**Kick-off memo: folding rechargeable electric fly swatter**

Households want one product that kills flies and mosquitoes in the hand by day and works alone as a lamp trap on a table at night. We will make 100,000 a year. It is a cheap product, so every piece has to earn its place.

**Size and mass**
- Folded: within 265 x 300 x 50 mm, not counting whatever it hangs by.
- Open: at least 420 mm long, with at least 280 cm² of striking area.
- Mass: 350 g at most.
- It hangs from a hook up to 8 mm thick.

**Use**
- It kills insects from 5 mm long, from either face.
- In the hand it is live only while the user holds a control, which needs 6 N at most.
- It folds by hand, without tools, with at most 10 N at the head's far edge. It must not fold in a 5 g swing in any direction.
- As a trap it stands unaided and does not tip on a 5 degree slope. It runs 2 hours on a charge, or from the charger.
- It charges within 4 hours from a 5 V, 1 A USB-C supply, with plug grips up to 12.35 x 6.5 mm, and shows its charge.

**Safety and strength**
- A rigid 12 mm ball, laid lightly on either face, must not touch a live part.
- The grid falls below 60 V within 5 s of release.
- Whatever carries the grid or the battery is flame-retardant to V-0.
- The head's tip may be pressed on a wall with 15 N for a moment without breaking.
- Use is indoors and dry.

**Maker**
The factory moulds plastics, stamps sheet metal and assembles small electrical goods by hand. It has no machine for expanding metal mesh, and we will not buy one.

---

**What the numbers ask for**

The head must be large, yet the whole must fold within 300 mm. I take a 240 mm round head and a handle that reaches 251.5 mm below the pivot. The pivot lies inside the head's outline, 98 mm below its centre, so folding lays the handle over the head.

Two loads govern the joint. A 15 N press near the tip, 208 mm from the pivot, gives 3.1 N m. The hand may use 10 N at the far edge, 218 mm out, or 2.2 N m.

**Which way it folds, and what the user touches**

| Choice | Alternative | Why it loses | Taken |
|---|---|---|---|
| Fold axis | Across the handle, like a book | The 15 N press acts about this axis. A hinge that yields to the hand at 2.2 N m folds at 3.1 | Square to the mesh; the press bends a shaft instead |
| Holding the fold | Push-button lock | Holds any swing, but adds a button and a step for the user | Sprung balls in notches |
| Grid | Two meshes | A hand on both faces touches both poles | Three meshes, live one inside |
| Standing | Added feet | More pieces | A flat on the rim, and a foot moulded on the handle's round end |

The handle lies behind the head. Folded, its lamp shines through the mesh, 11 mm above the head's centre. The trap stands on the rim's flat, 19.5 mm below the pivot, and on the rear edge of the handle's 30 mm wide foot, 17.6 below it and 31.5 further back, so it leans back 3.5 degrees. On the bare round end and a flat at 18 it would lean back 1.4, and tip at about 4 toward a rear corner.

**A joint that holds, turns and carries wires**

The rear rim has a hollow 17 mm shaft, which turns in an 18.5 mm long sleeve in the front shell with 0.1 mm of play a side. A steel retainer, screwed to the shaft's end, holds the head on. It is also the track for four 4 mm balls.

- Each spring (0.7 mm wire, 3.1 mean diameter, 7 coils, pressed 1.8 mm) gives about 21.1 N. Together they draw the hub against the handle with 84 N, which removes end shake.
- A notch 2.4 wide under a 4 mm ball has a slope of 0.75. Release takes 4 x 21.1 x 0.75 x 11.75 = 744 N mm before friction, and an estimated 1.14 N m with it. That is 5.2 N at the far edge.
- The balls drop in at 0, 90 and 180 degrees. A 50 degree lug meets stop ribs at 0 and 180, so the two grid leads through the shaft cannot wind up.

At the shaft's root the press gives 3,120 N mm / 317 mm³ = 10 MPa in a 17/13 mm tube, before stress peaks.

**A grid that insects bridge and fingers do not**

The aim is 3,000 V. The meshes stand 3.31 mm apart face to face; at roughly 3 kV per mm, clean air holds that with a margin, and a 5 mm insect bridges it.

The outer openings pass a 5.1 mm circle. A 12 mm ball sinks 0.6 mm into one, and the live mesh begins 3.77 mm below the outer face, so 3.2 mm remain. Openings of 8.2 mm would stop the ball too, but let a child's finger through. A rigid 5.6 mm finger, the trade's probe for the smallest children, sinks 1.7 mm into these, which leaves 2.1. The price is some 20 g of steel.

Without an expander, all meshes are pierced from sheet. The fine inner mesh has about 3,000 diamonds, too many for single punches, so each punch cuts an upright chain of up to six, joined by 0.4 mm necks. The price is a softer sheet, so spacers support it with two rings, three spokes and an edge ring.

The rims are welded along outer wall, inner wall and webs into a closed tube, 12 mm deep.

**Power and controls in a 35 x 26 mm grip**

An 18650 cell fills the tail. The main board carries charger, oscillator and voltage tripler; the lamp board in front of it carries the lures and the charge display. Polyester film parts the lamp board from the 3 kV joints.

A slider gives off, swat and trap, 4 mm apart. A 69 mm trigger bar presses one small switch through a rubber pad. At the click the force is 2 x 1.45 N/mm x 1.1 mm + 1.6 N = 4.8 N.

**Pieces and how they are made**

| Piece | Material | Process, and what it asks |
|---|---|---|
| Front and rear shells | V-0 ABS | Moulded, straight pull; side openings on the parting line, foot on the rear one |
| Front and rear rims | V-0 PC | Moulded, straight pull; 2 mm walls, cored shaft, weld ridges |
| Spacer (2) | V-0 ABS | Moulded; all form in one mould half |
| Hub cap | V-0 ABS | Moulded with two slides for its barbs |
| Slider | ABS | Moulded with two slides for its groove |
| Trigger | ABS | Moulded, cored from behind |
| Bezel | ABS | Moulded, then plated, glue face masked |
| Window | Smoked PC | Moulded, polished |
| Lamp cover | UV-passing acrylic | Moulded, frosted |
| Loop | TPE | Moulded, parted along the cord |
| Outer mesh (2) | DC01 steel | Progressive die over several stations, then tinned for soldering |
| Inner mesh | 3003-H14 aluminium | Progressive die over several stations |
| Retainer | Spring steel | Stamped, tumbled to round the notches, phosphated |
| Springs (4 + 2) | Spring steel | Coiled, closed ends |
| Trigger pad; insulator | EPDM; PET | Die-cut from self-adhesive sheet |
| Main and lamp boards | FR4 | Etched and soldered |

Bought: protected cell, display, slide and tactile switches, balls, solder tag, rivet and ten tapping screws.

**Head first, then everything from the back**

1. Rivet the solder tag to the inner mesh and solder the grid leads. Stack meshes and spacers in the rear rim, then weld on the front rim. Solder the link between the outer meshes through its window, drive the hub screws and snap on the cap.
2. Bond window, bezel and lamp cover into the front shell; screw in the lamp board.
3. Pass leads and shaft through the sleeve. Add springs, balls and retainer.
4. Solder the grid leads to the main board and lay it in. Add trigger, slider, cell and loop.
5. Close with the rear shell and four screws.

**Verdict on each target**

| Target | Verdict |
|---|---|
| Folded 265 x 300 x 50 | Met: 240 x 271 x 45 |
| Open 420 mm | Met: 469.5 |
| Striking area 280 cm² | Met: 356 in the opening, less about 8 for the hub and 27 for spacer bars, about 320 |
| 350 g | Not shown yet: about 330 is an estimate, only 6% under the limit. Add up all pieces, with the boards' parts, leads and solder, and weigh the first samples; if they are over, the spacers or meshes must be lightened |
| 8 mm hook | Met: loop 9.4 mm inside |
| Kills from 5 mm, either face | To be tested, up to the fattest flies, which must get into 5.1 mm openings |
| Live only while held, 6 N | Missed in one case: at swat it takes 4.8 N at the middle and less near the ends, but at trap the grid is live without the trigger, and nothing prevents that setting while the racket is open. A switch worked by the head must block it until folded, at the cost of one more part. Its place has to be worked out: the folded head's rim lies over the handle only at the joint, which is full, and above the cell, where 1.7 mm is free |
| Folds under 10 N | Met: about 5.2 N |
| Holds at 5 g | To be tested: estimate about 6 g, and it relies on friction. With the springs pressed only 1.5 mm, the weight of the fine outer meshes and tough rims would lower this to about 5 |
| Stands at 5 degrees | To be tested: the weight lies some 14.5 mm behind the rim's contact, 15.5 before the foot's edge and 128 up. Forward that gives atan(14.5 / 128) = 6.5 degrees, backward atan(15.5 / 128) = 6.9, and toward a rear corner about 8 |
| Trap 2 h, or on the charger | To be tested: 1,200 mAh / 240 mA = 5 h at best |
| Charge in 4 h, charge shown | To be tested: 1,200 mAh / 500 mA = 2.4 h plus the taper |
| USB-C plug grip | Met: 13 x 7 recess |
| 12 mm ball | Met: 3.2 mm left |
| 60 V within 5 s | To be tested: 44 megohm x 10 nF = 0.44 s, so 1.7 s |
| V-0 carriers | Met: shells, rims and spacers |
| 15 N at the tip | To be tested: estimated peak 33 MPa against 42 at yield in the shells' ABS and about 60 in the rims' PC |
| Indoor, dry | Met; nothing is sealed |
| Cheap | Not costed: pieces, tools and labour at 100,000 a year must be priced before tools are ordered |

**Trade-offs I accept, and two hazards I do not**

- The joint is a detent, not a lock; a harder edge-on swing frees the head.
- The 3,000 V is unregulated and follows the cell. Measure it on the first samples.
- Under 15 N the head bends an estimated 40 mm. A full-speed blow on a table's edge can break it. The rims are therefore V-0 polycarbonate, which costs more than V-0 ABS but is much tougher. They must still be tried in such blows, and strengthened until none bares the live mesh.
- A firm finger dents the meshes, and a child's soft one bulges further into an opening than a rigid probe. The 5.1 mm openings must be tried with such a finger pressed hard, and shrink further if it reaches the live mesh.
- The hub stands 5.5 mm proud of the rim, which keeps the mesh off a flat wall.

To the buyer: the model that follows does not yet have the switch that blocks the trap setting until the head is folded. That switch and the trials with blows and fingers hold up its release, for all three guard against shock.

design.py (build123d, millimetres) builds the pieces and their assembly, and ends with product, the parts list, where each made piece names the folder of its shop programs. Its other words: bodies: what moves as one, the first standing still; joins: how the copies of a body hold; joints: a tree, each at 0 in the pose drawn; holds_by: the pair that keeps a setting, or hand, or load; stops: copies that meet at the end of a range; followers: pushed along until they touch; springs: their two ends; cables: drawn only; order: each copy with the way it comes from, and how far; show: about six seconds of the product at work; stands: false if it is held, hung or bolted down; bends: pressed aside as the other moves; yearly: how many are made in a year; spec: the ratings, loads, sizes and flows of such a product. Part 1 of 2:

FILE: design.py
"""Folding rechargeable electric fly swatter.

Head and handle are drawn with x to the right, y up and z toward the viewer, both about the pivot's axis:
the head from the plane of its inner mesh, the handle from the parting of its shells.
"""
from functools import cache
from itertools import groupby
from math import cos, dist, hypot, radians, sin, sqrt, tan

from build123d import *


WALL = 2
DRAFT, RIB_DRAFT = 1, 0.5
PLAY = 0.2
SLIP = 0.15  # a side, where moulded pieces locate each other
LIP, LIP_H, RIB_T = 0.9, 1.2, 1.4  # step joint of the rims and of the shells, and their ribs
SCREW, PILOT_D, CLEAR_D, PILOT_DEPTH = (2.2, 9.5), 1.7, 2.4, 10.2  # tapping screws
BOARD_SCREW, BOARD_PILOT_D = (2, 5), 1.5
BOSS_D, COUNTERBORE_D, SOCKET_D = 5, 4.8, 7.6

# Head
HEAD_R, OPENING_R, HEAD_Y = 120, 106.5, 98
FLAT_Y, FLAT_BLEND = -19.5, 12
RIM_H, RIM_ROUND = 6, 5
STACK_H = RIM_H - WALL
HUB_R, COLLAR_Z, CHAMBER_R = 18, 9.5, 15
HUB_BLEND = 22  # from the rear hub into the rim
WEB_X, WEB_T, WEB_TOP = 7.8, 2, 8.8  # two webs tie the shaft into the rim
HUB_SCREWS = [(-WEB_X, WEB_TOP), (WEB_X, WEB_TOP)]
HATCH_L, HATCH_W, LEG_T, BARB = 20, 7.5, 1, 0.4  # the cap's legs snap through this hatch
DIRECTOR_W, DIRECTOR_H = 0.6, 0.4  # energy directors of the ultrasonic weld

# Grid: a maker blanks these from rolls of expanded metal; with no expander they are pierced from flat sheet
OUTER_PITCH, OUTER_STRAND = (6.5, 13), 0.7  # passes a 5.1 mm circle, less than a small child's finger
INNER_PITCH, INNER_STRAND = (6, 4), 0.45
CHAIN, CHAIN_NECK = 6, 0.4  # to fit one die, each punch cuts six fine diamonds, linked by necks that no insect passes
MESH_T, MESH_R, STACK_PLAY = 0.46, 110, 0.4
NOTCH_W = 2 * (WEB_X + STACK_PLAY) + WEB_T  # keys the meshes and spacers on the webs
GAP = STACK_H - 1.5 * MESH_T
RING_RADII, BAR_W, SPOKES = (35.5, 71.5), 2.8, 3
LIVE_EYE, TAB_W = (0, 10.5), 6.5
RETURN_X, EYE_D = -11.5, 1.2  # the outer meshes' tabs have one eye for the return lead, and one for the link between them
RETURN_EYES = [(RETURN_X, -1.5), (RETURN_X, 1.5)]
RELIEF, RELIEF_DEPTH = (7.5, 4), 1.1  # room for their solder joints
RIVET_D, TAG_T, TAG_L, TAG_ANGLE = 2, 0.3, 7.9, -70

# Handle
HANDLE_W, HANDLE_H, HANDLE_L = 35, 13, 251.5
HANDLE_ROUND, TAIL_R = 10, 15.5
HANDLE_Z = -20.5  # it lies behind the head
FRONT_DRUM_ROUND, REAR_DRUM_ROUND = 0.5, 4  # edges of its round end
FOOT_W = 30  # folded, the swatter stands on this foot at the round end and on the rim's flat
ROOM_H = HANDLE_H - WALL
DISPLAY_Y, BEZEL_D, WINDOW_D = -52, 21, 18
LAMP_Y, LAMP_L, LAMP_W = -109, 87, 15
WINDOW_T, LAMP_WALL = 2.3, 1.4
PROUD = 0.2
LEDGE_Z = HANDLE_H + PROUD - WINDOW_T
SLIDER_Y, SLIDER_L, SLIDER_W, SLIDER_STEP = -104, 25, 10, 4
RECESS_X, STEM_L, STEM_W = 16.6, 6, 4
TRIGGER_Y, TRIGGER_L, TRIGGER_W = -160, 69, 5.5
TRIGGER_PLAY, CLICK, TRIGGER_TRAVEL = 0.1, 0.2, 0.8  # up to the switch, its stroke, and in all up to the stop ribs
PAD_SIZE = (3, 4, 2)  # this rubber pad takes the rest of the travel, so the switch bears 7 N at most
CONTROL_X = 18.4  # the face of both controls
FLANGE_X, FLANGE_T, FLANGE_W = 14, 1.3, 7.5  # their flanges behind the wall
SLIDER_UNDER = RECESS_X + SLIP - FLANGE_X
LOOP_L, LOOP_W, CORD_D, EYE_T = 50.5, 15, 2.8, 3
PIVOT_HEIGHT = HANDLE_L + LOOP_L

# Trigger springs, 1 N each at rest: it clicks at 4.8 N in the middle and 2.9 N near an end
RETURN_SPRING = dict(d=2.7, wire=0.3, coils=4, length=3.8, free=4.5)
RETURN_PITCH, POST_X, POST_W, POST_Z = 40, 13, 3.2, -1.6
POSTS = (TRIGGER_Y + RETURN_PITCH / 2, TRIGGER_Y - RETURN_PITCH / 2)

# Folding joint, filled with silicone damping grease
# Four sprung balls bear on the steel retainer, 84 N in all, and so draw the hub against the drum: it takes 1.1 N m to rock the head,
# 1.14 N m to turn it out of a notch, and 0.24 N m between the notches, more than its weight gives
FOLD = 180
SHAFT_D, SHAFT_PLAY, ROOT_R, SHAFT_SCREWS = 17, 0.1, 1.2, [(0, -5.3), (0, 5.3)]
BUSH_D, BUSH_BORE, BUSHES = 4, 2, [(5, 0), (-5, 0)]  # they key the retainer and lead the grid wires through it
DRUM_D, THRUST_Z, SLEEVE_END = 34, -RIM_H - HANDLE_Z, -4
RETAINER_D, RETAINER_T, RETAINER_Z = 29, 1.21, SLEEVE_END - SLIP
SHAFT_END = HANDLE_Z + RETAINER_Z
LUG_R, LUG_T, LUG_H, LUG_ANGLE, STOP_ANGLE = 14.6, 3.7, 5, 50, 14
GROOVE_Z = THRUST_Z - LUG_H - PLAY
BALL_D, BALLS, TRACK_R, DETENT_W, BARREL_D = 4, 4, 11.75, 2.4, 6.6  # all drop in at 0, 90 and 180 degrees
DETENTS = [(TRACK_R * cos(a), TRACK_R * sin(a)) for a in (radians(45 + 360 / BALLS * k) for k in range(BALLS))]
BALL_Z = RETAINER_Z + sqrt(BALL_D ** 2 - DETENT_W ** 2) / 2
BALL_LIFT = RETAINER_Z + BALL_D / 2 - BALL_Z
DETENT_SPRING = dict(d=3.8, wire=0.7, coils=7, length=8.5, free=10.3)
SPRING_Z = BALL_Z + sqrt((BALL_D / 2) ** 2 - (DETENT_SPRING["d"] / 2 - DETENT_SPRING["wire"]) ** 2)
POCKET_Z = SPRING_Z + DETENT_SPRING["length"]

# Inside the handle
MAIN_W, MAIN_T, MAIN_Z, MAIN_TOP, MAIN_END = 24, 1.2, 1.5, -32, -168.5  # parts face the rear shell
STRIP_W, STRIP_T, STRIP_Z, STRIP_TOP, STRIP_END = 20, 1, 7.5, -31.5, -161  # the lamp board
STRIP_SCREWS = [(0, -35.5), (0, -157.5)]
NECK_X, NECK_Y, FRONT_BRACE, REAR_BRACE = 9, -25, 28, 14
MID_SCREW, TAIL_SCREW = (0, -164.5), (0, -242.5)
GRID_LEAD_D, GRIP_W, LEAD_Z = 1.4, 1.1, -9  # 3 kV silicone wire
LIVE_LOOP = [(13, 2), (9, 8)]  # spare lead behind the retainer: the live one folds the long way, round the return lead
SHEET_W, SHEET_T, SHEET_TOP, SHEET_END = 26, 0.25, -39, -89  # insulates the lamp board from the 3 kV joints
SHELL_SCREWS = [(-NECK_X, NECK_Y, 0), (NECK_X, NECK_Y, 0), (*MID_SCREW, MAIN_Z), (*TAIL_SCREW, -EYE_T / 2)]  # z: the rear boss's face
STOP_RIBS = (TRIGGER_Y + 6, TRIGGER_Y - 6)
RIB_X, STRINGER_X, BOARD_RIBS, CELL_RIBS = 10.5, 12, (-58, -90, -120, POSTS[0]), (POSTS[1], -225)
CELL_D, CELL_L, CELL_Y, CELL_VOLTS = 18.6, 67, -203.5, 3.7  # 18650 with its protection board
USB_Y, USB_X, USB_HOLE, USB_GRIP = -130, -16.6, (9.4, 4), (13, 7)  # USB-C receptacle and the grip of its plug
SWITCH_X, SWITCH_SIZE, LEVER, PRONG = 8, (6.4, 20, 6), 2, 2.2
SWITCH_PINS = [(x, k * SLIDER_STEP) for x in (-1.25, 1.25) for k in (-1.5, -0.5, 0.5, 1.5)]
SWITCH_LEGS = [(0, -9.8), (0, 9.8)]
TACT_SIZE, TACT_REACH, TACT_H = (2.5, 4.5, 3.3), 2.05, 1.7  # Alps SKRT
TACT_X = FLANGE_X - PAD_SIZE[2] - TRIGGER_PLAY - TACT_REACH
DIGITS_SIZE = (12, 8, 3)
LIVE_PAD, RETURN_PAD = (-10, -54), (10, -54)  # main board's own x
CELL_PLUG, CELL_PITCH = (4, -156), 2  # JST PH, its first pin
LINK_PITCH, LINK_PLUG_Y, STRIP_PADS_Y = 1.5, -147, -133  # JST ZH
LINK = ["VBUS", "VSW", "GND", "TRAP", "RUN", "CHRG", "SENSE"]  # the lamp board's leads

BASE = (Align.CENTER, Align.CENTER, Align.MIN)


def peg(d, tip, root, mode=Mode.ADD, draft=RIB_DRAFT):
    """A drafted boss or hole at the current locations, d across at z = tip and widening toward z = root."""
    height = abs(root - tip)
    radii = (d / 2, d / 2 + height * tan(radians(draft)))
    with Locations((0, 0, min(tip, root))):
        Cone(*(radii if tip < root else radii[::-1]), height, align=BASE, mode=mode)


def rounded_slab(plan, height, radius):
    with BuildPart() as slab:
        extrude(plan, height, taper=DRAFT)
        fillet(slab.faces().sort_by(Axis.Z)[-1].edges(), radius)
    return slab.part


def band(plan, outer, inner, z, height):
    """A strip that follows a plan between two insets."""
    with BuildPart() as strip:
        with BuildSketch(Plane.XY.offset(z)):
            add(plan(outer))
            add(plan(inner), mode=Mode.SUBTRACT)
        extrude(amount=height)
    return strip.part


def sector(inner, outer, start, angle):
    with BuildSketch() as fan:
        with BuildLine():
            arc = CenterArc((0, 0), outer, start, angle)
            Polyline(arc @ 1, (0, 0), arc @ 0)
        make_face()
        Circle(inner, mode=Mode.SUBTRACT)
    return fan.sketch


def rib(thickness, height, draft=RIB_DRAFT):
    """A rib's section, hanging from its root at the current locations."""
    Trapezoid(thickness, height, 90 - draft, rotation=180, align=(Align.CENTER, Align.MIN))


# ---------------------------------------------------------------- head

def head_plan(inset):
    with BuildSketch() as plan:
        with Locations((0, HEAD_Y)):
            Circle(HEAD_R - inset)
        split(bisect_by=Plane.XZ.offset(-FLAT_Y - inset), keep=Keep.BOTTOM)
        fillet(plan.vertices().group_by(Axis.Y)[0], FLAT_BLEND - inset)
    return plan.sketch


def head_body(inset):
    return rounded_slab(head_plan(inset), RIM_H - inset, RIM_ROUND - inset)


def rim_half(front):
    """Welded to the other half along both walls and both webs, it makes a closed tube."""
    web_top = WEB_TOP - BOSS_D / 2 - 2 * PLAY if front else WEB_TOP
    with BuildPart() as rim:
        add(head_body(0))
        with BuildSketch() as opening:
            with Locations((0, HEAD_Y)):
                Circle(OPENING_R)
            if not front:
                Circle(HUB_R, mode=Mode.SUBTRACT)
                fillet(opening.vertices().group_by(Axis.Y)[0], HUB_BLEND)
        extrude(amount=RIM_H, mode=Mode.SUBTRACT)
        fillet(rim.faces().sort_by(Axis.Z)[-1].inner_wires()[0].edges(), WALL / 2)
        if front:
            peg(2 * (HUB_R - PLAY), COLLAR_Z, 0)
        add(head_body(WALL), mode=Mode.SUBTRACT)
        with BuildSketch(Plane.XZ.offset(-HEAD_Y)):  # the inner wall centres meshes and spacers
            with Locations((MESH_R + STACK_PLAY + RIB_T / 2, STACK_H)):
                rib(RIB_T, STACK_H, DRAFT)
        revolve(axis=Axis((0, HEAD_Y, 0), (0, 0, 1)))
        with BuildSketch(Plane.XZ.offset(-web_top)):
            with Locations((-WEB_X, STACK_H), (WEB_X, STACK_H)):
                rib(WEB_T, STACK_H)
        extrude(amount=web_top - FLAT_Y - LIP_H)
        with BuildSketch(Plane.XY.offset(STACK_H)):  # open in front, so that the link is soldered after welding
            with Locations((RETURN_X, 0)):
                SlotOverall(*RELIEF, rotation=90)
        extrude(amount=WALL if front else RELIEF_DEPTH, mode=Mode.SUBTRACT)
    return rim.part


def make_front_rim():
    with BuildPart() as rim:
        add(rim_half(front=True))
        peg(2 * (HUB_R - WALL), RIM_H, COLLAR_Z, Mode.SUBTRACT)
        add(band(head_plan, WALL - LIP - SLIP, WALL + PLAY, 0, LIP_H), mode=Mode.SUBTRACT)
        with BuildSketch(Plane.XY.offset(STACK_H)):
            Rectangle(HATCH_W, HATCH_L)
            with Locations(HUB_SCREWS):
                Circle(CLEAR_D / 2)
        extrude(amount=WALL, mode=Mode.SUBTRACT)
    return rim.part


def make_rear_rim():
    floor, seam = SHAFT_END + WALL, WALL - LIP / 2
    director = Trapezoid(DIRECTOR_W, DIRECTOR_H, 60, align=(Align.CENTER, Align.MIN))
    with BuildPart() as rim:
        add(rim_half(front=False).mirror(Plane.XY))
        add(band(head_plan, WALL - LIP, WALL, 0, LIP_H))
        # energy directors on lip, inner wall and webs: they melt into the front rim until the stack is clamped
        with BuildSketch(Plane.YZ):
            with Locations((HEAD_Y + HEAD_R - seam, LIP_H)):
                add(director)
        sweep(path=Pos(0, 0, LIP_H) * head_plan(seam).wire())
        with BuildSketch(Plane.XZ.offset(-HEAD_Y)):
            with Locations((MESH_R + STACK_PLAY + RIB_T / 2, 0)):
                add(director)
        revolve(axis=Axis((0, HEAD_Y, 0), (0, 0, 1)))
        with BuildSketch(Plane.XZ.offset(GRID_LEAD_D)):
            with Locations((-WEB_X, 0), (WEB_X, 0)):
                add(director)
        extrude(amount=MESH_R - HEAD_Y - WALL)
        with Locations((-WEB_X, 0)):  # the return lead passes here
            Box(2 * WEB_T, GRID_LEAD_D + PLAY, 2 * (GRID_LEAD_D + PLAY), mode=Mode.SUBTRACT)
        with Locations(HUB_SCREWS):
            peg(BOSS_D, STACK_H, -STACK_H)
            peg(PILOT_D, RIM_H - PILOT_DEPTH, STACK_H, Mode.SUBTRACT)
        # hollow shaft and stop lug
        peg(SHAFT_D, SHAFT_END, -RIM_H)
        fillet(rim.edges(Select.LAST).filter_by(GeomType.CIRCLE).sort_by(Axis.Z)[-1], ROOT_R)
        with BuildSketch(Plane.XY.offset(-RIM_H)):
            add(sector(LUG_R - LUG_T, LUG_R, 90 - LUG_ANGLE / 2, LUG_ANGLE))
        extrude(amount=-LUG_H, taper=RIB_DRAFT)
        peg(SHAFT_D - 2 * WALL, floor, -STACK_H, Mode.SUBTRACT)
        with Locations(SHAFT_SCREWS):
            peg(BOSS_D, SHAFT_END + PILOT_DEPTH, floor)
            peg(PILOT_D, SHAFT_END + PILOT_DEPTH - RETAINER_T, SHAFT_END, Mode.SUBTRACT)
        with Locations(BUSHES):
            peg(BUSH_D, SHAFT_END - WALL, SHAFT_END)
            peg(BUSH_BORE, SHAFT_END - WALL, floor, Mode.SUBTRACT)
    return rim.part


def make_hub_cap():
    face, catch = HATCH_L / 2 - 0.05, STACK_H - COLLAR_Z - SLIP
    with BuildPart() as cap:
        with BuildSketch():
            Circle(HUB_R)
        extrude(amount=WALL, taper=DRAFT)
        fillet(cap.edges().sort_by(Axis.Z)[-1], 1.2)
        with BuildSketch(Plane.XZ):  # snap legs
            Polygon((face, 0), (face - LEG_T - 0.1, 0), (face - LEG_T, catch - 1.8), (face - 0.2, catch - 1.8),
                    (face + BARB, catch - 0.4), (face + BARB, catch), (face, catch), align=None)
            mirror(about=Plane.YZ)
        extrude(amount=HATCH_W / 2 - SLIP, both=True)
    return cap.part


def make_spacer():
    edge_w = MESH_R - OPENING_R
    bar = dict(height=GAP, left_side_angle=90 - 2 * DRAFT, align=(Align.CENTER, Align.MIN))
    with BuildPart() as hub:
        with BuildSketch(Plane.XZ):
            with Locations(((HUB_R + CHAMBER_R) / 2, 0)):
                Trapezoid(HUB_R - CHAMBER_R, **bar)
        revolve(axis=Axis.Z)
        with Locations((0, HEAD_Y)):
            Cylinder(OPENING_R + edge_w / 2, 3 * GAP, mode=Mode.INTERSECT)
    with BuildPart() as spacer:
        for k in range(SPOKES):
            turn = radians(360 / SPOKES * k)
            way = (sin(turn), -cos(turn), 0)
            with BuildSketch(Plane((0, HEAD_Y, 0), x_dir=(cos(turn), sin(turn), 0), z_dir=way)):
                Trapezoid(BAR_W, **bar)
            extrude(amount=OPENING_R + 1 if k else HEAD_Y - HUB_R + 1)
        with BuildSketch(Plane.XZ.offset(-HEAD_Y)):
            with Locations([(r, 0) for r in RING_RADII]):
                Trapezoid(BAR_W, **bar)
            with Locations((OPENING_R + edge_w / 2, 0)):
                Trapezoid(edge_w, **bar)
        revolve(axis=Axis((0, HEAD_Y, 0), (0, 0, 1)))
        add(hub.part)
        with BuildSketch(Plane.XZ):
            Trapezoid(NOTCH_W, GAP, 90 + DRAFT, align=bar["align"])
        extrude(amount=HUB_R, mode=Mode.SUBTRACT)
    return spacer.part


def trimmed(corners, centre, radius, side):
    """A polygon cut back to the tangent of a circle: side 1 keeps what lies inside, -1 what lies outside."""
    ux, uy = (sum(p[i] for p in corners) / len(corners) - centre[i] for i in (0, 1))
    over = [side * (((x - centre[0]) * ux + (y - centre[1]) * uy) / (hypot(ux, uy) or 1) - radius) for x, y in corners]
    if max(over) < 0.4:
        return corners
    kept = []
    for a, b, p, q in zip(corners, corners[1:] + corners[:1], over, over[1:] + over[:1]):
        if p <= 0:
            kept.append(a)
        if p * q < 0:
            kept.append(tuple(u + (v - u) * p / (p - q) for u, v in zip(a, b)))
    return kept


def diamond(pitch, strand, x, y):
    """The corners of one coarse opening."""
    w, h = ((1 - strand * hypot(*pitch) / (pitch[0] * pitch[1])) * p / 2 for p in pitch)
    return [(x + w, y), (x, y + h), (x - w, y), (x, y - h)]


def lattice(pitch):
    """The middles of a mesh's openings, in staggered rows."""
    nx, ny = (int(2 * HEAD_R / p) for p in pitch)
    return [(i * pitch[0] / 2, HEAD_Y + j * pitch[1] / 2) for j in range(-ny, ny + 1) for i in range(-nx, nx + 1) if (i + j) % 2]


def outer_openings():
    """Diamonds, cut back to the border that the rim and the hub hide."""
    holes = [trimmed(diamond(OUTER_PITCH, OUTER_STRAND, *at), (0, HEAD_Y), OPENING_R + 1, 1) for at in lattice(OUTER_PITCH)]
    holes = [trimmed(hole, (0, 0), CHAMBER_R + 1.5, -1) for hole in holes if hole]
    return [hole for hole in holes if hole and Face(Wire.make_polygon(hole)).area > 4]


def diamond_chain(x, ys):
    """The corners of one fine opening: diamonds at heights ys, with a neck between each two."""
    across, up = (p / 2 for p in INNER_PITCH)
    wide, blunt, tip = across - CHAIN_NECK / 2 - INNER_STRAND * sqrt(2), (CHAIN_NECK + INNER_STRAND) / 2, up - INNER_STRAND / 2
    zigzag = [corner for y in ys for corner in ((wide, y), (CHAIN_NECK / 2, y + up))]
    flank = [(blunt, ys[0] - tip), *zigzag[:-1], (blunt, ys[-1] + tip)]
    return [(x + w, y) for w, y in flank] + [(x - w, y) for w, y in flank[::-1]]


def inner_openings():
    """Upright chains of the diamonds that keep clear of the edge and the hub. The ties between them are staggered, like a wall's joints."""
    places = sorted((x, y) for x, y in lattice(INNER_PITCH)
                    if all(dist(p, (0, HEAD_Y)) < MESH_R - 1 and hypot(*p) > CHAMBER_R + 0.8 for p in diamond_chain(x, [y])))
    chains = groupby(places, lambda at: (at[0], ((at[1] - HEAD_Y) / INNER_PITCH[1] / CHAIN + at[0] / INNER_PITCH[0]) // 1))
    return [diamond_chain(x, [y for _, y in chain]) for (x, _), chain in chains]


def hub_window(live):
    """What the hub takes out of a mesh, which leaves a terminal tab."""
    with BuildSketch() as window:
        Circle(CHAMBER_R)
        with Locations((0, HEAD_Y)):
            Circle(OPENING_R, mode=Mode.INTERSECT)
        if live:
            SlotCenterPoint((0, CHAMBER_R), LIVE_EYE, TAB_W, mode=Mode.SUBTRACT)
        else:
            with Locations((-CHAMBER_R, 0)):
                RectangleRounded(2 * (CHAMBER_R - PLAY) - NOTCH_W, TAB_W, 1, mode=Mode.SUBTRACT)
        Rectangle(NOTCH_W, CHAMBER_R, align=(Align.CENTER, Align.MAX))
    return window.face()


def mesh_blank(live, eyes, eye_d):
    """A mesh before its openings."""
    with BuildSketch() as blank:
        with Locations((0, HEAD_Y)):
            Circle(MESH_R)
        add(hub_window(live), mode=Mode.SUBTRACT)
        with Locations(eyes):
            Circle(eye_d / 2, mode=Mode.SUBTRACT)
    return blank.face()


def outer_blank():
    return mesh_blank(False, RETURN_EYES, EYE_D)


def inner_blank():
    return mesh_blank(True, [LIVE_EYE], RIVET_D + 0.1)


def mesh(blank, holes):
    with BuildPart() as sheet:
        extrude(Face(blank.outer_wire(), [*blank.inner_wires(), *map(Wire.make_polygon, holes)]), MESH_T, dir=(0, 0, 1), clean=False)
    return sheet.part


def make_outer_mesh():
    return mesh(outer_blank(), outer_openings())


def make_inner_mesh():
    return mesh(inner_blank(), inner_openings())

def make_retainer():
    """It holds the head on, and is the balls' notched track."""
    with BuildPart() as retainer:
        with BuildSketch() as plan:
            Circle(RETAINER_D / 2)
            with PolarLocations(RETAINER_D / 2, BALLS, 45):
                SlotOverall(RETAINER_D - 2 * TRACK_R + BALL_D, DETENT_W, mode=Mode.SUBTRACT)
            fillet([v for v in plan.vertices() if hypot(v.X, v.Y) > TRACK_R and min(abs(v.X), abs(v.Y)) > 1], 0.8)
            with Locations(BUSHES):
                Circle(BUSH_D / 2 + 0.05, mode=Mode.SUBTRACT)
            with Locations(SHAFT_SCREWS):
                Circle(CLEAR_D / 2, mode=Mode.SUBTRACT)
        extrude(amount=RETAINER_T)
    return retainer.part


def coil(d, wire, length, **_):
    with BuildPart() as spring:
        Cylinder(d / 2, length, align=BASE)
        Hole(d / 2 - wire)
    return spring.part


def make_detent_spring():
    return coil(**DETENT_SPRING)


# ---------------------------------------------------------------- handle

def handle_plan(inset):
    half = HANDLE_W / 2 - inset
    with BuildSketch() as plan:
        with BuildLine():
            Polyline((-half, 0), (-half, inset - HANDLE_L), (half, inset - HANDLE_L), (half, 0))
            ThreePointArc((half, 0), (0, half), (-half, 0))
        make_face()
        fillet(plan.vertices().group_by(Axis.Y)[0], TAIL_R - inset)
    return plan.sketch


@cache
def handle_body(inset):
    return rounded_slab(handle_plan(inset), HANDLE_H - inset, HANDLE_ROUND - inset)

@cache
def side_openings():
    """What the controls, the socket and the loop take out of the front shell's wall; the rear shell's are its mirror image."""
    reach, lean = HANDLE_W, radians(DRAFT)
    with BuildPart() as cut:
        with BuildSketch(Plane.YZ.offset(FLANGE_X)):
            with Locations((TRIGGER_Y, 0)):
                SlotOverall(TRIGGER_L + 2 * PLAY, TRIGGER_W + 2 * PLAY)
            with Locations((SLIDER_Y, 0)):
                Rectangle(STEM_L + 2 * SLIDER_STEP + 4 * PLAY, STEM_W + 2 * PLAY)
        extrude(amount=reach)
        with BuildSketch(Plane((RECESS_X, SLIDER_Y, 0), x_dir=(0, 1, 0), z_dir=(cos(lean), 0, -sin(lean)))):
            SlotOverall(SLIDER_L + 2 * SLIDER_STEP + 3 * PLAY, SLIDER_W + 2 * PLAY)
        extrude(amount=reach, dir=(1, 0, 0))
        with BuildSketch(Plane((-FLANGE_X, USB_Y, 0), x_dir=(0, 1, 0), z_dir=(-1, 0, 0))):
            RectangleRounded(*USB_HOLE, 1.2)
        extrude(amount=reach)
        with BuildSketch(Plane((USB_X, USB_Y, 0), x_dir=(0, 1, 0), z_dir=(-cos(lean), 0, -sin(lean)))):
            RectangleRounded(*USB_GRIP, 1)
        extrude(amount=reach, dir=(-1, 0, 0))
        with BuildSketch(Plane.XZ.offset(-TAIL_SCREW[1] + SOCKET_D / 2 + PLAY)):
            with GridLocations(LOOP_W - CORD_D, 0, 2, 1):
                Circle(CORD_D / 2 + 0.05)
        extrude(amount=reach)
    return cut.part


def shell_lip(play):
    """The front shell's lip, broken at the side openings; with play, the rear shell's rebate."""
    top, end = SLIDER_Y + SLIDER_L, TRIGGER_Y - TRIGGER_L / 2 - WALL
    with BuildPart() as lip:
        add(band(handle_plan, WALL - LIP - play, WALL + play, 0, -LIP_H - play))
        with BuildSketch():
            with Locations((HANDLE_W / 2, (top + end) / 2)):
                Rectangle(4 * WALL, top - end - 2 * play)
            with Locations((-HANDLE_W / 2, USB_Y), (0, -HANDLE_L)):
                Rectangle(LOOP_W + 2 * (WALL - play), LOOP_W + 2 * (WALL - play))
        extrude(amount=-WALL, mode=Mode.SUBTRACT)
    return lip.part


def shell_ribs(board_z):
    """Cell cradle and board ribs, drawn for a shell above the parting; the board lies on them at z = board_z."""
    edge_x, stop_x = MAIN_W / 2 + PLAY, FLANGE_X - TRIGGER_TRAVEL
    with BuildPart() as bounds:
        add(handle_body(WALL / 2))
        Box(MAIN_W, -MAIN_END, 2 * MAIN_Z, align=(Align.CENTER, Align.MAX, Align.CENTER))
    with BuildPart() as ribs:
        with BuildSketch(Plane.YZ):
            with Locations([(y, HANDLE_H) for y in BOARD_RIBS + STOP_RIBS + CELL_RIBS]):
                rib(RIB_T, HANDLE_H + MAIN_Z)
        extrude(amount=HANDLE_W / 2, both=True)
        with BuildSketch(Plane.XZ.offset(-MAIN_END)):
            with Locations((0, -MAIN_Z)):
                Trapezoid(2 * RIB_X, HANDLE_H + MAIN_Z, 90 - RIB_DRAFT, align=(Align.CENTER, Align.MIN))
            with Locations((0, board_z)):
                Rectangle(2 * edge_x, HANDLE_H, align=(Align.CENTER, Align.MAX))
        extrude(amount=MAIN_END, mode=Mode.SUBTRACT)
        with Locations(Location((0, CELL_Y, 0), (90, 0, 0))):
            Cylinder(CELL_D / 2 + SLIP, CELL_L, mode=Mode.SUBTRACT)
        # the trigger's flange stops on the two ribs beside its switch
        for x, y in [(stop_x, y) for y in STOP_RIBS] + [(POST_X - PLAY, y) for y in POSTS]:
            with Locations(Location((x, y, -MAIN_Z), (0, RIB_DRAFT, 0))):
                Box(3 * WALL, 2 * RIB_T, FLANGE_W / 2 + PLAY + MAIN_Z, align=(Align.MIN, Align.CENTER, Align.MIN), mode=Mode.SUBTRACT)
        add(bounds.part, mode=Mode.INTERSECT)
    return ribs.part


def drum_body(inset, height, radius):
    """The handle's plain round end about the pivot."""
    with BuildPart() as drum:
        peg(DRUM_D - 2 * inset, height - inset, 0, draft=DRAFT)
        if radius > inset:
            fillet(drum.edges().sort_by(Axis.Z)[-1], radius - inset)
    return drum.part


def shell_half(drum_z, drum_round, board_z, brace):
    """What both shells share, drawn above the parting."""
    with BuildPart() as shell:
        add(drum_body(0, drum_z, drum_round))
        add(handle_body(0))
        add([handle_body(WALL), side_openings()], mode=Mode.SUBTRACT)
        add(drum_body(WALL, drum_z, drum_round), mode=Mode.SUBTRACT)
        add(shell_ribs(board_z))
        with BuildSketch(Plane.YZ):  # three ribs brace the neck bosses
            with Locations((NECK_Y, ROOM_H + PLAY)):
                rib(RIB_T, ROOM_H + PLAY)
        extrude(amount=NECK_X, both=True)
        with BuildSketch(Plane.XZ.offset(-STRIP_TOP - 0.5)):
            with Locations((-NECK_X, ROOM_H + PLAY), (NECK_X, ROOM_H + PLAY)):
                rib(RIB_T, ROOM_H + PLAY)
        extrude(amount=-brace)
    return shell.part


def lamp_plan(outset):
    with BuildSketch() as plan:
        SlotOverall(LAMP_L + 2 * outset, LAMP_W + 2 * outset, rotation=90)
    return plan.sketch


def make_front_shell():
    seat = STRIP_Z + LAMP_WALL
    board_z = MAIN_Z + MAIN_T
    bore = SHAFT_D + 2 * SHAFT_PLAY
    with BuildPart() as shell:
        add(shell_half(THRUST_Z, FRONT_DRUM_ROUND, board_z, FRONT_BRACE))
        add(shell_lip(0))
        # the drum's floor carries the sleeve and the balls' barrels; the upper barrels are tied to the wall
        peg(2 * (LUG_R + WALL), POCKET_Z - PLAY, THRUST_Z - WALL / 2, draft=DRAFT / 2)
        peg(bore + 2 * WALL, SLEEVE_END, GROOVE_Z)
        with Locations(DETENTS):
            peg(BARREL_D, SLEEVE_END, GROOVE_Z)
        with BuildSketch(Plane.XY.offset(-LIP_H)):
            add([sector(TRACK_R, HANDLE_W / 2 - WALL + 0.3, middle - 10, 20) for middle in (45, 135)])
        extrude(amount=GROOVE_Z + LIP_H, taper=-RIB_DRAFT)
        with Locations(DETENTS):
            peg(DETENT_SPRING["d"] + SLIP, POCKET_Z, SLEEVE_END, Mode.SUBTRACT)
        peg(bore, SLEEVE_END, THRUST_Z, Mode.SUBTRACT)
        chamfer(shell.edges(Select.LAST).filter_by(GeomType.CIRCLE).sort_by(Axis.Z)[-1], ROOT_R)
        # the lug's groove and a core beside it leave two stop ribs
        start, spare = 90 - LUG_ANGLE / 2, 90 - LUG_ANGLE / 2 - STOP_ANGLE
        for angles in ((start, LUG_ANGLE + FOLD), (-spare, 2 * spare)):
            with BuildSketch(Plane.XY.offset(THRUST_Z)):
                add(sector(LUG_R - LUG_T - 0.3, LUG_R + 0.3, *angles))
            extrude(amount=GROOVE_Z - THRUST_Z, taper=RIB_DRAFT, mode=Mode.SUBTRACT)
        with BuildSketch(Plane.XY.offset(POST_Z)):  # posts for the trigger's springs; they also catch an end that is pressed hard
            with Locations([(POST_X - RIB_T / 2, y) for y in POSTS]):
                Rectangle(RIB_T, POST_W)
        extrude(amount=ROOM_H - 0.8 - POST_Z, taper=-RIB_DRAFT)
        # display well and lamp opening
        with BuildSketch(Plane.XY.offset(seat)):
            with Locations((0, DISPLAY_Y)):
                Circle(BEZEL_D / 2 + 1.6)
            with Locations((0, LAMP_Y)):
                add(lamp_plan(LAMP_WALL))
        extrude(amount=ROOM_H + PLAY - seat)
        with Locations((0, DISPLAY_Y)):
            peg(BEZEL_D + 2 * SLIP, LEDGE_Z, HANDLE_H, Mode.SUBTRACT)
            peg(WINDOW_D - 2.5, seat, LEDGE_Z, Mode.SUBTRACT)
        with BuildSketch(Plane.XY.offset(seat)):
            with Locations((0, LAMP_Y)):
                add(lamp_plan(SLIP))
        extrude(amount=HANDLE_H - seat, taper=DRAFT, mode=Mode.SUBTRACT)
        with BuildSketch(Plane.XZ.offset(-BOARD_RIBS[1])):  # two stringers bridge the side openings
            with Locations((-STRINGER_X, ROOM_H), (STRINGER_X, ROOM_H)):
                rib(RIB_T, ROOM_H - FLANGE_W / 2 - 2 * PLAY)
        extrude(amount=BOARD_RIBS[1] - STOP_RIBS[1])
        with Locations((0, NECK_Y)):  # this slot grips both grid leads, and the rear shell's rib shuts it
            Box(GRIP_W, 2 * RIB_T, 2 * GRID_LEAD_D + PLAY, align=BASE, mode=Mode.SUBTRACT)
        # screw bosses, and the ribs that tie two of them and stop the cell's ends
        for y, way, z in ((MID_SCREW[1], 1, board_z), (TAIL_SCREW[1], -1, EYE_T / 2)):
            end = CELL_Y + way * (CELL_L / 2 + 2 * PLAY)
            with BuildSketch(Plane((0, (y + end) / 2, ROOM_H), x_dir=(1, 0, 0), z_dir=(0, 0, -1))):
                Rectangle(RIB_T, abs(y - end))
            extrude(amount=ROOM_H - z, taper=RIB_DRAFT)
        for x, y, z in SHELL_SCREWS:
            tip = board_z if z == MAIN_Z else z
            with Locations((x, y)):
                peg(BOSS_D, tip, ROOM_H + PLAY)
                peg(PILOT_D, ROOM_H - 0.5, tip, Mode.SUBTRACT)
        with Locations(STRIP_SCREWS):
            peg(BOSS_D, STRIP_Z, ROOM_H)
            peg(BOARD_PILOT_D, HANDLE_H - 1, STRIP_Z, Mode.SUBTRACT)
    return shell.part


def make_rear_shell():
    with BuildPart() as shell:
        add(shell_half(HANDLE_H, REAR_DRUM_ROUND, -MAIN_Z, REAR_BRACE).mirror(Plane.XY))
        with BuildSketch():  # foot across the round end
            with Locations((0, HANDLE_W / 2 + PLAY)):
                RectangleRounded(FOOT_W, WALL, 0.8, align=(Align.CENTER, Align.MAX))
        extrude(amount=-ROOM_H, taper=RIB_DRAFT)
        add(shell_lip(SLIP), mode=Mode.SUBTRACT)
        with Locations([(POST_X + PLAY, y, POST_Z - PLAY) for y in POSTS]):  # room for the front shell's posts
            Box(2 * WALL, POST_W, 2 * WALL, align=(Align.MAX, Align.CENTER, Align.MIN), mode=Mode.SUBTRACT)
        for x, y, z in SHELL_SCREWS:
            with Locations((x, y)):
                peg(SOCKET_D, z, -ROOM_H)
                peg(COUNTERBORE_D, z - WALL, -HANDLE_H, Mode.SUBTRACT)
                peg(CLEAR_D, z, z - WALL, Mode.SUBTRACT)
    return shell.part


def make_bezel():
    with BuildPart() as bezel:
        with BuildSketch():
            Circle(BEZEL_D / 2)
            Circle(WINDOW_D / 2, mode=Mode.SUBTRACT)
        extrude(amount=WINDOW_T + 0.1)
        fillet(bezel.edges().group_by(Axis.Z)[-1], 0.5)
    return bezel.part


def make_window():
    with BuildPart() as window:
        peg(WINDOW_D - 2 * SLIP, WINDOW_T, 0)
        fillet(window.edges().sort_by(Axis.Z)[-1], 0.3)
    return window.part


def make_lamp_cover():
    height = HANDLE_H + PROUD - STRIP_Z
    with BuildPart() as cover:
        extrude(lamp_plan(0), height, taper=DRAFT)
        fillet(cover.faces().sort_by(Axis.Z)[-1].edges(), 0.6)
        extrude(lamp_plan(LAMP_WALL), LAMP_WALL)
        extrude(lamp_plan(-LAMP_WALL), height - LAMP_WALL, taper=DRAFT, mode=Mode.SUBTRACT)
    return cover.part


def make_slider():
    """z points out of the handle, from the back of the flange."""
    under, face = SLIDER_UNDER, CONTROL_X - FLANGE_X
    with BuildPart() as slider:
        with BuildSketch(Plane.XY.offset(under)):
            SlotOverall(SLIDER_L, SLIDER_W, rotation=90)
        extrude(amount=face - under, taper=DRAFT)
        fillet(slider.faces().sort_by(Axis.Z)[-1].edges(), 0.8)
        with BuildSketch(Plane.XY.offset(face)):  # thumb ridge
            SlotOverall(SLIDER_W - 2, 2)
        extrude(amount=0.6, taper=20)
        Box(STEM_W, STEM_L, under, align=BASE)
        with BuildSketch():
            RectangleRounded(FLANGE_W, STEM_L + 2 * SLIDER_STEP + 2, 1)
        extrude(amount=FLANGE_T - 0.1)
        with BuildSketch():  # fork over the switch's lever
            with Locations((SWITCH_SIZE[2] / 2 - MAIN_Z, 0)):
                with GridLocations(0, LEVER + 2 * SLIP + PRONG, 1, 2):
                    Rectangle(2 * LEVER, PRONG)
        extrude(amount=-2.3)
        peg(1.8, under - 0.2, 0, Mode.SUBTRACT)
    return slider.part


def make_trigger():
    """z points out of the handle, from the back of the flange."""
    face, pocket, wall = CONTROL_X - FLANGE_X, RETURN_SPRING["d"] + PLAY, 1.4
    with BuildPart() as trigger:
        with BuildSketch():
            SlotOverall(TRIGGER_L, TRIGGER_W, rotation=90)
        extrude(amount=face, taper=DRAFT)
        fillet(trigger.faces().sort_by(Axis.Z)[-1].edges(), 1)
        with BuildSketch():
            RectangleRounded(FLANGE_W, TRIGGER_L + 4, 2)
        extrude(amount=FLANGE_T + 0.05)
        with BuildSketch():  # cored, but for the pad's seat and the walls of the springs' pockets
            for start, end in ((PAD_SIZE[1], RETURN_PITCH - pocket - 2 * wall), (RETURN_PITCH + pocket + 2 * wall, TRIGGER_L - 2 * wall)):
                with GridLocations(0, (start + end) / 2, 1, 2):
                    SlotOverall((end - start) / 2, TRIGGER_W - 2 * wall, rotation=90)
        extrude(amount=face - 1.6, taper=DRAFT, mode=Mode.SUBTRACT)
        with GridLocations(0, RETURN_PITCH, 1, 2):
            peg(pocket, POST_X + RETURN_SPRING["length"] - FLANGE_X, 0, Mode.SUBTRACT)
    return trigger.part


def make_trigger_spring():
    return coil(**RETURN_SPRING)


def make_trigger_pad():
    with BuildPart() as pad:
        with BuildSketch():
            RectangleRounded(*PAD_SIZE[:2], 0.5)
        extrude(amount=PAD_SIZE[2])
    return pad.part


def make_loop():
    """The origin is the eye that the tail boss passes through."""
    half = (LOOP_W - CORD_D) / 2
    turn = -PIVOT_HEIGHT - TAIL_SCREW[1] + LOOP_W / 2
    with BuildPart() as loop:
        with BuildLine():
            Line((-half, 0), (-half, turn))
            ThreePointArc((-half, turn), (0, turn - half), (half, turn))
            Line((half, turn), (half, 0))
        with BuildSketch(Plane.XZ):
            with Locations((-half, 0)):
                Circle(CORD_D / 2)
        sweep()
        with BuildSketch():
            RectangleRounded(LOOP_W + 2, BOSS_D + 3.5, 1)
            Circle(BOSS_D / 2 + SLIP, mode=Mode.SUBTRACT)
        extrude(amount=EYE_T / 2, both=True)
    return loop.part


# ---------------------------------------------------------------- boards

def make_main_board():
    """Seen from its parts' side, so its x is the handle's -x."""
    with BuildPart() as board:
        with BuildSketch() as plan:
            with Locations((0, (MAIN_TOP + MAIN_END) / 2)):
                Rectangle(MAIN_W, MAIN_TOP - MAIN_END)
            with Locations((0, USB_Y)):
                Rectangle(HANDLE_W / 2 - WALL - 0.3, USB_GRIP[0], align=(Align.MIN, Align.CENTER))
            with Locations((-POST_X, POSTS[0])):
                Rectangle(2 * (RIB_T + 2 * PLAY), POST_W + 4 * PLAY, mode=Mode.SUBTRACT)
            fillet(plan.vertices(), 0.35)
            with Locations(MID_SCREW):
                Circle(CLEAR_D / 2, mode=Mode.SUBTRACT)
            with Locations((-SWITCH_X, SLIDER_Y)):
                with Locations(SWITCH_PINS):
                    Circle(0.45, mode=Mode.SUBTRACT)
                with Locations(SWITCH_LEGS):
                    Circle(0.75, mode=Mode.SUBTRACT)
        extrude(amount=MAIN_T)
    return board.part


def make_lamp_board():
    with BuildPart() as board:
        with BuildSketch():
            with Locations((0, (STRIP_TOP + STRIP_END) / 2)):
                RectangleRounded(STRIP_W, STRIP_TOP - STRIP_END, 2)
            with Locations(STRIP_SCREWS):
                Circle(CLEAR_D / 2, mode=Mode.SUBTRACT)
        extrude(amount=STRIP_T)
    return board.part


def make_insulator():
    """Self-adhesive polyester film on the lamp board's back, notched for two ribs."""
    with BuildPart() as sheet:
        with BuildSketch():
            with Locations((0, (SHEET_TOP + SHEET_END) / 2)):
                RectangleRounded(SHEET_W, SHEET_TOP - SHEET_END, 1)
            with Locations((-SHEET_W / 2, BOARD_RIBS[0]), (SHEET_W / 2, BOARD_RIBS[0])):
                RectangleRounded(SHEET_W - 2 * (RIB_X - PLAY), 3, 0.5, mode=Mode.SUBTRACT)
        extrude(amount=SHEET_T)
    return sheet.part


# ---------------------------------------------------------------- bought parts

def make_slide_switch_body():
    depth, _, height = SWITCH_SIZE
    with BuildPart() as body:
        Box(*SWITCH_SIZE, align=BASE)
        with Locations((-depth / 2, 0, height / 2)):
            Box(2, LEVER + 2 * SLIDER_STEP + PLAY, LEVER + PLAY, mode=Mode.SUBTRACT)
        with BuildSketch():
            with Locations(SWITCH_PINS):
                Rectangle(0.4, 0.6)
            with Locations(SWITCH_LEGS):
                Rectangle(1.1, 0.3)
        extrude(amount=-MAIN_T - 1)
    return body.part


def make_slide_switch_lever():
    depth, _, height = SWITCH_SIZE
    with BuildPart() as lever:
        with Locations((0.95 - depth / 2, 0, height / 2)):
            Box(3.35, LEVER, LEVER, align=(Align.MAX, Align.CENTER, Align.CENTER))
    return lever.part


def make_tactile_switch_body():
    with BuildPart() as body:
        Box(*TACT_SIZE, align=BASE)
        with Locations((-TACT_SIZE[0] / 2, 0, TACT_H)):
            Box(2 * (0.7 + CLICK), 2.1, 1.3, mode=Mode.SUBTRACT)
    return body.part


def make_tactile_switch_button():
    with BuildPart() as button:
        with Locations((-TACT_REACH, 0, TACT_H)):
            Box(1.5, 2, 1.2, align=(Align.MIN, Align.CENTER, Align.CENTER))
    return button.part


def make_display():
    with BuildPart() as display:
        Box(*DIGITS_SIZE, align=BASE)
    return display.part


def make_cell():
    with BuildPart() as cell:
        Cylinder(CELL_D / 2, CELL_L)
        fillet(cell.edges().filter_by(GeomType.CIRCLE), 0.5)
    return cell.part


def make_ball():
    with BuildPart() as ball:
        Sphere(BALL_D / 2)
    return ball.part


def make_screw(d, length):
    head, high = 0.95 * d, 0.83 * d
    with BuildPart() as screw:
        with BuildSketch(Plane.XZ):
            Polygon((0, -length), (0.2, -length), (d / 2, 0.8 * d - length), (d / 2, 0), (head, 0), (head, d / 2), (0.65 * d, high), (0, high), align=None)
        revolve(axis=Axis.Z)
        with BuildSketch(Plane.XY.offset(high)):
            Rectangle(d, 0.5)
            Rectangle(0.5, d)
        extrude(amount=-1, mode=Mode.SUBTRACT)
    return screw.part


def make_solder_tag():
    with BuildPart() as tag:
        with BuildSketch():
            Circle(2.1)
            SlotCenterPoint((TAG_L / 2, 0), (TAG_L, 0), 2.2)
            Circle(1.1, mode=Mode.SUBTRACT)
            with Locations((TAG_L, 0)):
                Circle(0.5, mode=Mode.SUBTRACT)
        extrude(amount=TAG_T)
    return tag.part


def make_rivet():
    grip = TAG_T + MESH_T
    with BuildPart() as rivet:
        with BuildSketch(Plane.XZ):
            with BuildLine():
                Polyline((1.75, 0), (RIVET_D / 2, 0), (RIVET_D / 2, -grip), (1.75, -grip))
                RadiusArc((1.75, -grip), (0, -grip - 1.2), 1.9)
                Line((0, -grip - 1.2), (0, 1.2))
                RadiusArc((0, 1.2), (1.75, 0), 1.9)
            make_face()
        revolve(axis=Axis.Z)
    return rivet.part


# ---------------------------------------------------------------- assembly

FLIP = Rot(0, 180, 0)
HEAD = Location((0, 0, PIVOT_HEIGHT), (90, 0, 0))
HANDLE = HEAD * Pos(0, 0, HANDLE_Z)
MAIN = HANDLE * Pos(0, 0, MAIN_Z) * FLIP  # the face that carries the parts
STRIP = HANDLE * Pos(0, 0, STRIP_Z)
TAG = HEAD * Pos(*LIVE_EYE, MESH_T / 2) * Rot(0, 0, TAG_ANGLE)
TACT = MAIN * Pos(-TACT_X, TRIGGER_Y)
TRIGGER = HANDLE * Location((FLANGE_X, TRIGGER_Y, 0), (0, 90, 0))
OFF_Y = SLIDER_Y - SLIDER_STEP

if __name__ == "__main__":
    outer_mesh, spacer, ball, spring = make_outer_mesh(), make_spacer(), make_ball(), make_detent_spring()
    screw, short_screw, trigger_spring = make_screw(*SCREW), make_screw(*BOARD_SCREW), make_trigger_spring()
    assembly = Compound(children=[
        HANDLE * make_front_shell(),  # Front shell-1
        HANDLE * make_rear_shell(),  # Rear shell-1
        HANDLE * Pos(0, DISPLAY_Y, LEDGE_Z) * make_bezel(),  # Bezel-1
        HANDLE * Pos(0, DISPLAY_Y, LEDGE_Z) * make_window(),  # Window-1
        STRIP * Pos(0, LAMP_Y) * make_lamp_cover(),  # Lamp cover-1
        STRIP * Pos(0, 0, -STRIP_T) * make_lamp_board(),  # Lamp board-1
        STRIP * Pos(0, DISPLAY_Y) * make_display(),  # Display-1
        STRIP * Pos(0, 0, -STRIP_T - SHEET_T) * make_insulator(),  # Insulator-1
        *[STRIP * Pos(*at, -STRIP_T) * FLIP * short_screw for at in STRIP_SCREWS],  # Board screw
        MAIN * Pos(0, 0, -MAIN_T) * make_main_board(),  # Main board-1
        MAIN * Pos(-SWITCH_X, SLIDER_Y) * make_slide_switch_body(),  # Slide switch body-1
        MAIN * Pos(-SWITCH_X, OFF_Y) * make_slide_switch_lever(),  # Slide switch lever-1
        TACT * make_tactile_switch_body(),  # Tactile switch body-1
        TACT * make_tactile_switch_button(),  # Tactile switch button-1
        HANDLE * Location((FLANGE_X, OFF_Y, 0), (0, 90, 0)) * make_slider(),  # Slider-1
        TRIGGER * make_trigger(),  # Trigger-1
        TRIGGER * Pos(TACT_H - MAIN_Z, 0, -PAD_SIZE[2]) * make_trigger_pad(),  # Trigger pad-1
        *[HANDLE * Location((POST_X, y, 0), (0, 90, 0)) * trigger_spring for y in POSTS],  # Trigger spring
        HANDLE * Location((0, CELL_Y, 0), (-90, 0, 0)) * make_cell(),  # Cell-1
        HANDLE * Pos(*TAIL_SCREW) * make_loop(),  # Loop-1
        *[HANDLE * Pos(x, y, z - WALL) * FLIP * screw for x, y, z in SHELL_SCREWS],  # Shell screw
        *[HANDLE * Pos(*at, SPRING_Z) * spring for at in DETENTS],  # Detent spring
        *[HANDLE * Pos(*at, BALL_Z) * ball for at in DETENTS],  # Ball
        HEAD * make_rear_rim(),  # Rear rim-1
        HEAD * make_front_rim(),  # Front rim-1
        *[HEAD * Pos(0, 0, z) * outer_mesh for z in (-STACK_H, STACK_H - MESH_T)],  # Outer mesh
        *[HEAD * side * Pos(0, 0, MESH_T / 2) * spacer for side in (FLIP, Pos())],  # Spacer
        HEAD * Pos(0, 0, -MESH_T / 2) * make_inner_mesh(),  # Inner mesh-1
        TAG * make_solder_tag(),  # Solder tag-1
        TAG * Pos(0, 0, TAG_T) * make_rivet(),  # Rivet-1
        *[HEAD * Pos(*at, RIM_H) * screw for at in HUB_SCREWS],  # Hub screw
        HEAD * Pos(0, 0, COLLAR_Z) * Rot(0, 0, 90) * make_hub_cap(),  # Hub cap-1
        HEAD * Pos(0, 0, SHAFT_END - RETAINER_T) * make_retainer(),  # Retainer-1
        *[HEAD * Pos(*at, SHAFT_END - RETAINER_T) * FLIP * screw for at in SHAFT_SCREWS],  # Retainer screw
    ])


def point(frame, x, y, z=0):
    return [round(v, 3) for v in (frame * Pos(x, y, z)).position]


def copies(name, count):
    return [f"{name}-{k + 1}" for k in range(count)]


def made(name, material="ABS", finish="#f1f2f1 plastic", **words):
    return {name: {"folder": name.lower().replace(" ", "_"), "material": material, "finish": finish, **words}}


FRONT, BACK, UP, DOWN, LEFT, RIGHT = [0, -1, 0], [0, 1, 0], [0, 0, 1], [0, 0, -1], [-1, 0, 0], [1, 0, 0]
SLIDE_SWITCH = "slide switch 2P3T, 20 x 6.4, 4 mm travel, right angle, 30 V 1 A"
TACTILE_SWITCH = "tactile switch 4.5 x 3.4, side push, surface mount, 1.6 N, 12 V 50 mA"
LIVE_ABS = "ABS V0"  # flame-retardant, round the cell and the sparks
LIVE_PC = "PC V0"  # as flame-retardant but tougher, for the rims, which take the blows
TAPPING = {"bought": "TAPPING {}x{}".format(*SCREW)}


def grid_lead(finish, pad, layer, bush, loop, end):
    """From the main board over its capacitor and through the grip, in a slack bow to the hollow shaft, and on to a mesh."""
    return {"d": GRID_LEAD_D, "finish": finish, "through": [
        ["handle", point(MAIN, *pad), BACK],
        *[["handle", point(MAIN, pad[0] / 2, y, MAIN_Z - LEAD_Z), UP] for y in (pad[1] + 6, MAIN_TOP - 1)],
        *[["handle", point(HANDLE, 0, NECK_Y + y, layer * GRID_LEAD_D), UP] for y in (-1, 1)],
        ["handle", point(HANDLE, bush[0], -13, LEAD_Z), UP], *[["handle", point(HANDLE, *at, LEAD_Z), way] for at, way in loop],
        ["head", point(HEAD, *bush, SHAFT_END - WALL - 1), FRONT], ["head", point(HEAD, *bush, -RIM_H - 2), FRONT], *end]}


def lamp_lead(k, colour):
    """From the lamp board round the main board's edge to its plug."""
    x = k * LINK_PITCH
    return {"d": 0.8, "finish": f"{colour} plastic", "through": [
        ["handle", point(STRIP, -x, STRIP_PADS_Y, -STRIP_T), BACK],
        ["handle", point(STRIP, -x, STRIP_PADS_Y - 2, -STRIP_T - 2), DOWN],
        ["handle", point(MAIN, RIB_X, LINK_PLUG_Y + k, -MAIN_T - 1), LEFT],
        ["handle", point(MAIN, MAIN_W / 2 + 1.5, LINK_PLUG_Y + k, 2), BACK],
        ["handle", point(MAIN, x + 2, LINK_PLUG_Y, 9), RIGHT],
        ["handle", point(MAIN, x, LINK_PLUG_Y), FRONT]]}


product = {
    "name": "Folding electric fly swatter",
    "yearly": 100000,
    "pieces": {
        **made("Front shell", LIVE_ABS), **made("Rear shell", LIVE_ABS),
        **made("Front rim", LIVE_PC), **made("Rear rim", LIVE_PC), **made("Spacer", LIVE_ABS),
        **made("Hub cap", LIVE_ABS), **made("Slider"), **made("Trigger"), **made("Loop", "TPE"),
        **made("Bezel", finish="chrome"),
        **made("Window", "PC", "#15121e plastic"),
        **made("Lamp cover", "acrylic", "frosted white plastic"),  # a UV-passing grade
        **made("Outer mesh", "steel DC01", "tinned steel"), **made("Inner mesh", "aluminium 3003-H14", "aluminium"),
        **made("Retainer", "spring steel", "phosphated steel"),
        **made("Detent spring", "spring steel", "steel"), **made("Trigger spring", "spring steel", "steel"),
        **made("Trigger pad", "rubber EPDM", "black rubber"), **made("Insulator", "PET", "white plastic"),
        **made("Main board", "FR4", "green"), **made("Lamp board", "FR4", "white"),
        "Display": {"bought": "LED segment display 188, 12 x 8, 5 pads, 3 V 10 mA", "material": "epoxy", "finish": "black plastic", "grams": 0.4},
        "Slide switch body": {"bought": SLIDE_SWITCH, "material": "zinc steel", "finish": "zinc steel", "grams": 1.6},
        "Slide switch lever": {"bought": SLIDE_SWITCH, "material": "pom", "finish": "black plastic", "grams": 0.05},
        "Tactile switch body": {"bought": TACTILE_SWITCH, "material": "pa6", "finish": "black plastic", "grams": 0.1},
        "Tactile switch button": {"bought": TACTILE_SWITCH, "material": "pom", "finish": "grey plastic", "grams": 0.01},
        "Cell": {"bought": "lithium-ion cell 18650, 3.7 V 1200 mAh, with protection board, NTC thermistor, leads and JST PH plug",
                 "material": "steel can in a PVC sleeve", "finish": "blue plastic", "grams": 36},
        "Solder tag": {"bought": "solder tag M2, straight", "material": "brass, tinned", "finish": "tinned", "grams": 0.06},
        "Rivet": {"bought": f"RIVET {RIVET_D}x{TAG_T + MESH_T:g}"},
        "Ball": {"bought": f"BALL {BALL_D}"},
        "Shell screw": TAPPING, "Hub screw": TAPPING, "Retainer screw": TAPPING,
        "Board screw": {"bought": "TAPPING {}x{}".format(*BOARD_SCREW)},
    },
    "bodies": {
        "handle": ["Front shell-1", "Rear shell-1"],
        "head": ["Rear rim-1", "Front rim-1", *copies("Outer mesh", 2), *copies("Spacer", 2), "Inner mesh-1", "Solder tag-1", "Rivet-1",
                 *copies("Hub screw", 2), "Hub cap-1", "Retainer-1", *copies("Retainer screw", 2)],
        "slider": ["Slider-1", "Slide switch lever-1"],
        "trigger": ["Trigger-1", "Trigger pad-1"], "button": ["Tactile switch button-1"],
        **{f"ball {k}": [ball] for k, ball in enumerate(copies("Ball", BALLS), 1)},
    },
    "joins": [
        ["Front rim-1", "Rear rim-1", "weld"],  # ultrasonic
        ["Hub cap-1", "Front rim-1", "snap"],
        ["Bezel-1", "Front shell-1", "glue"], ["Window-1", "Front shell-1", "glue"], ["Lamp cover-1", "Front shell-1", "glue"],
        ["Insulator-1", "Lamp board-1", "glue"], ["Trigger pad-1", "Trigger-1", "glue"],  # self-adhesive
        ["Display-1", "Lamp board-1", "solder"],
        ["Slide switch body-1", "Main board-1", "solder"], ["Tactile switch body-1", "Main board-1", "solder"],
    ],
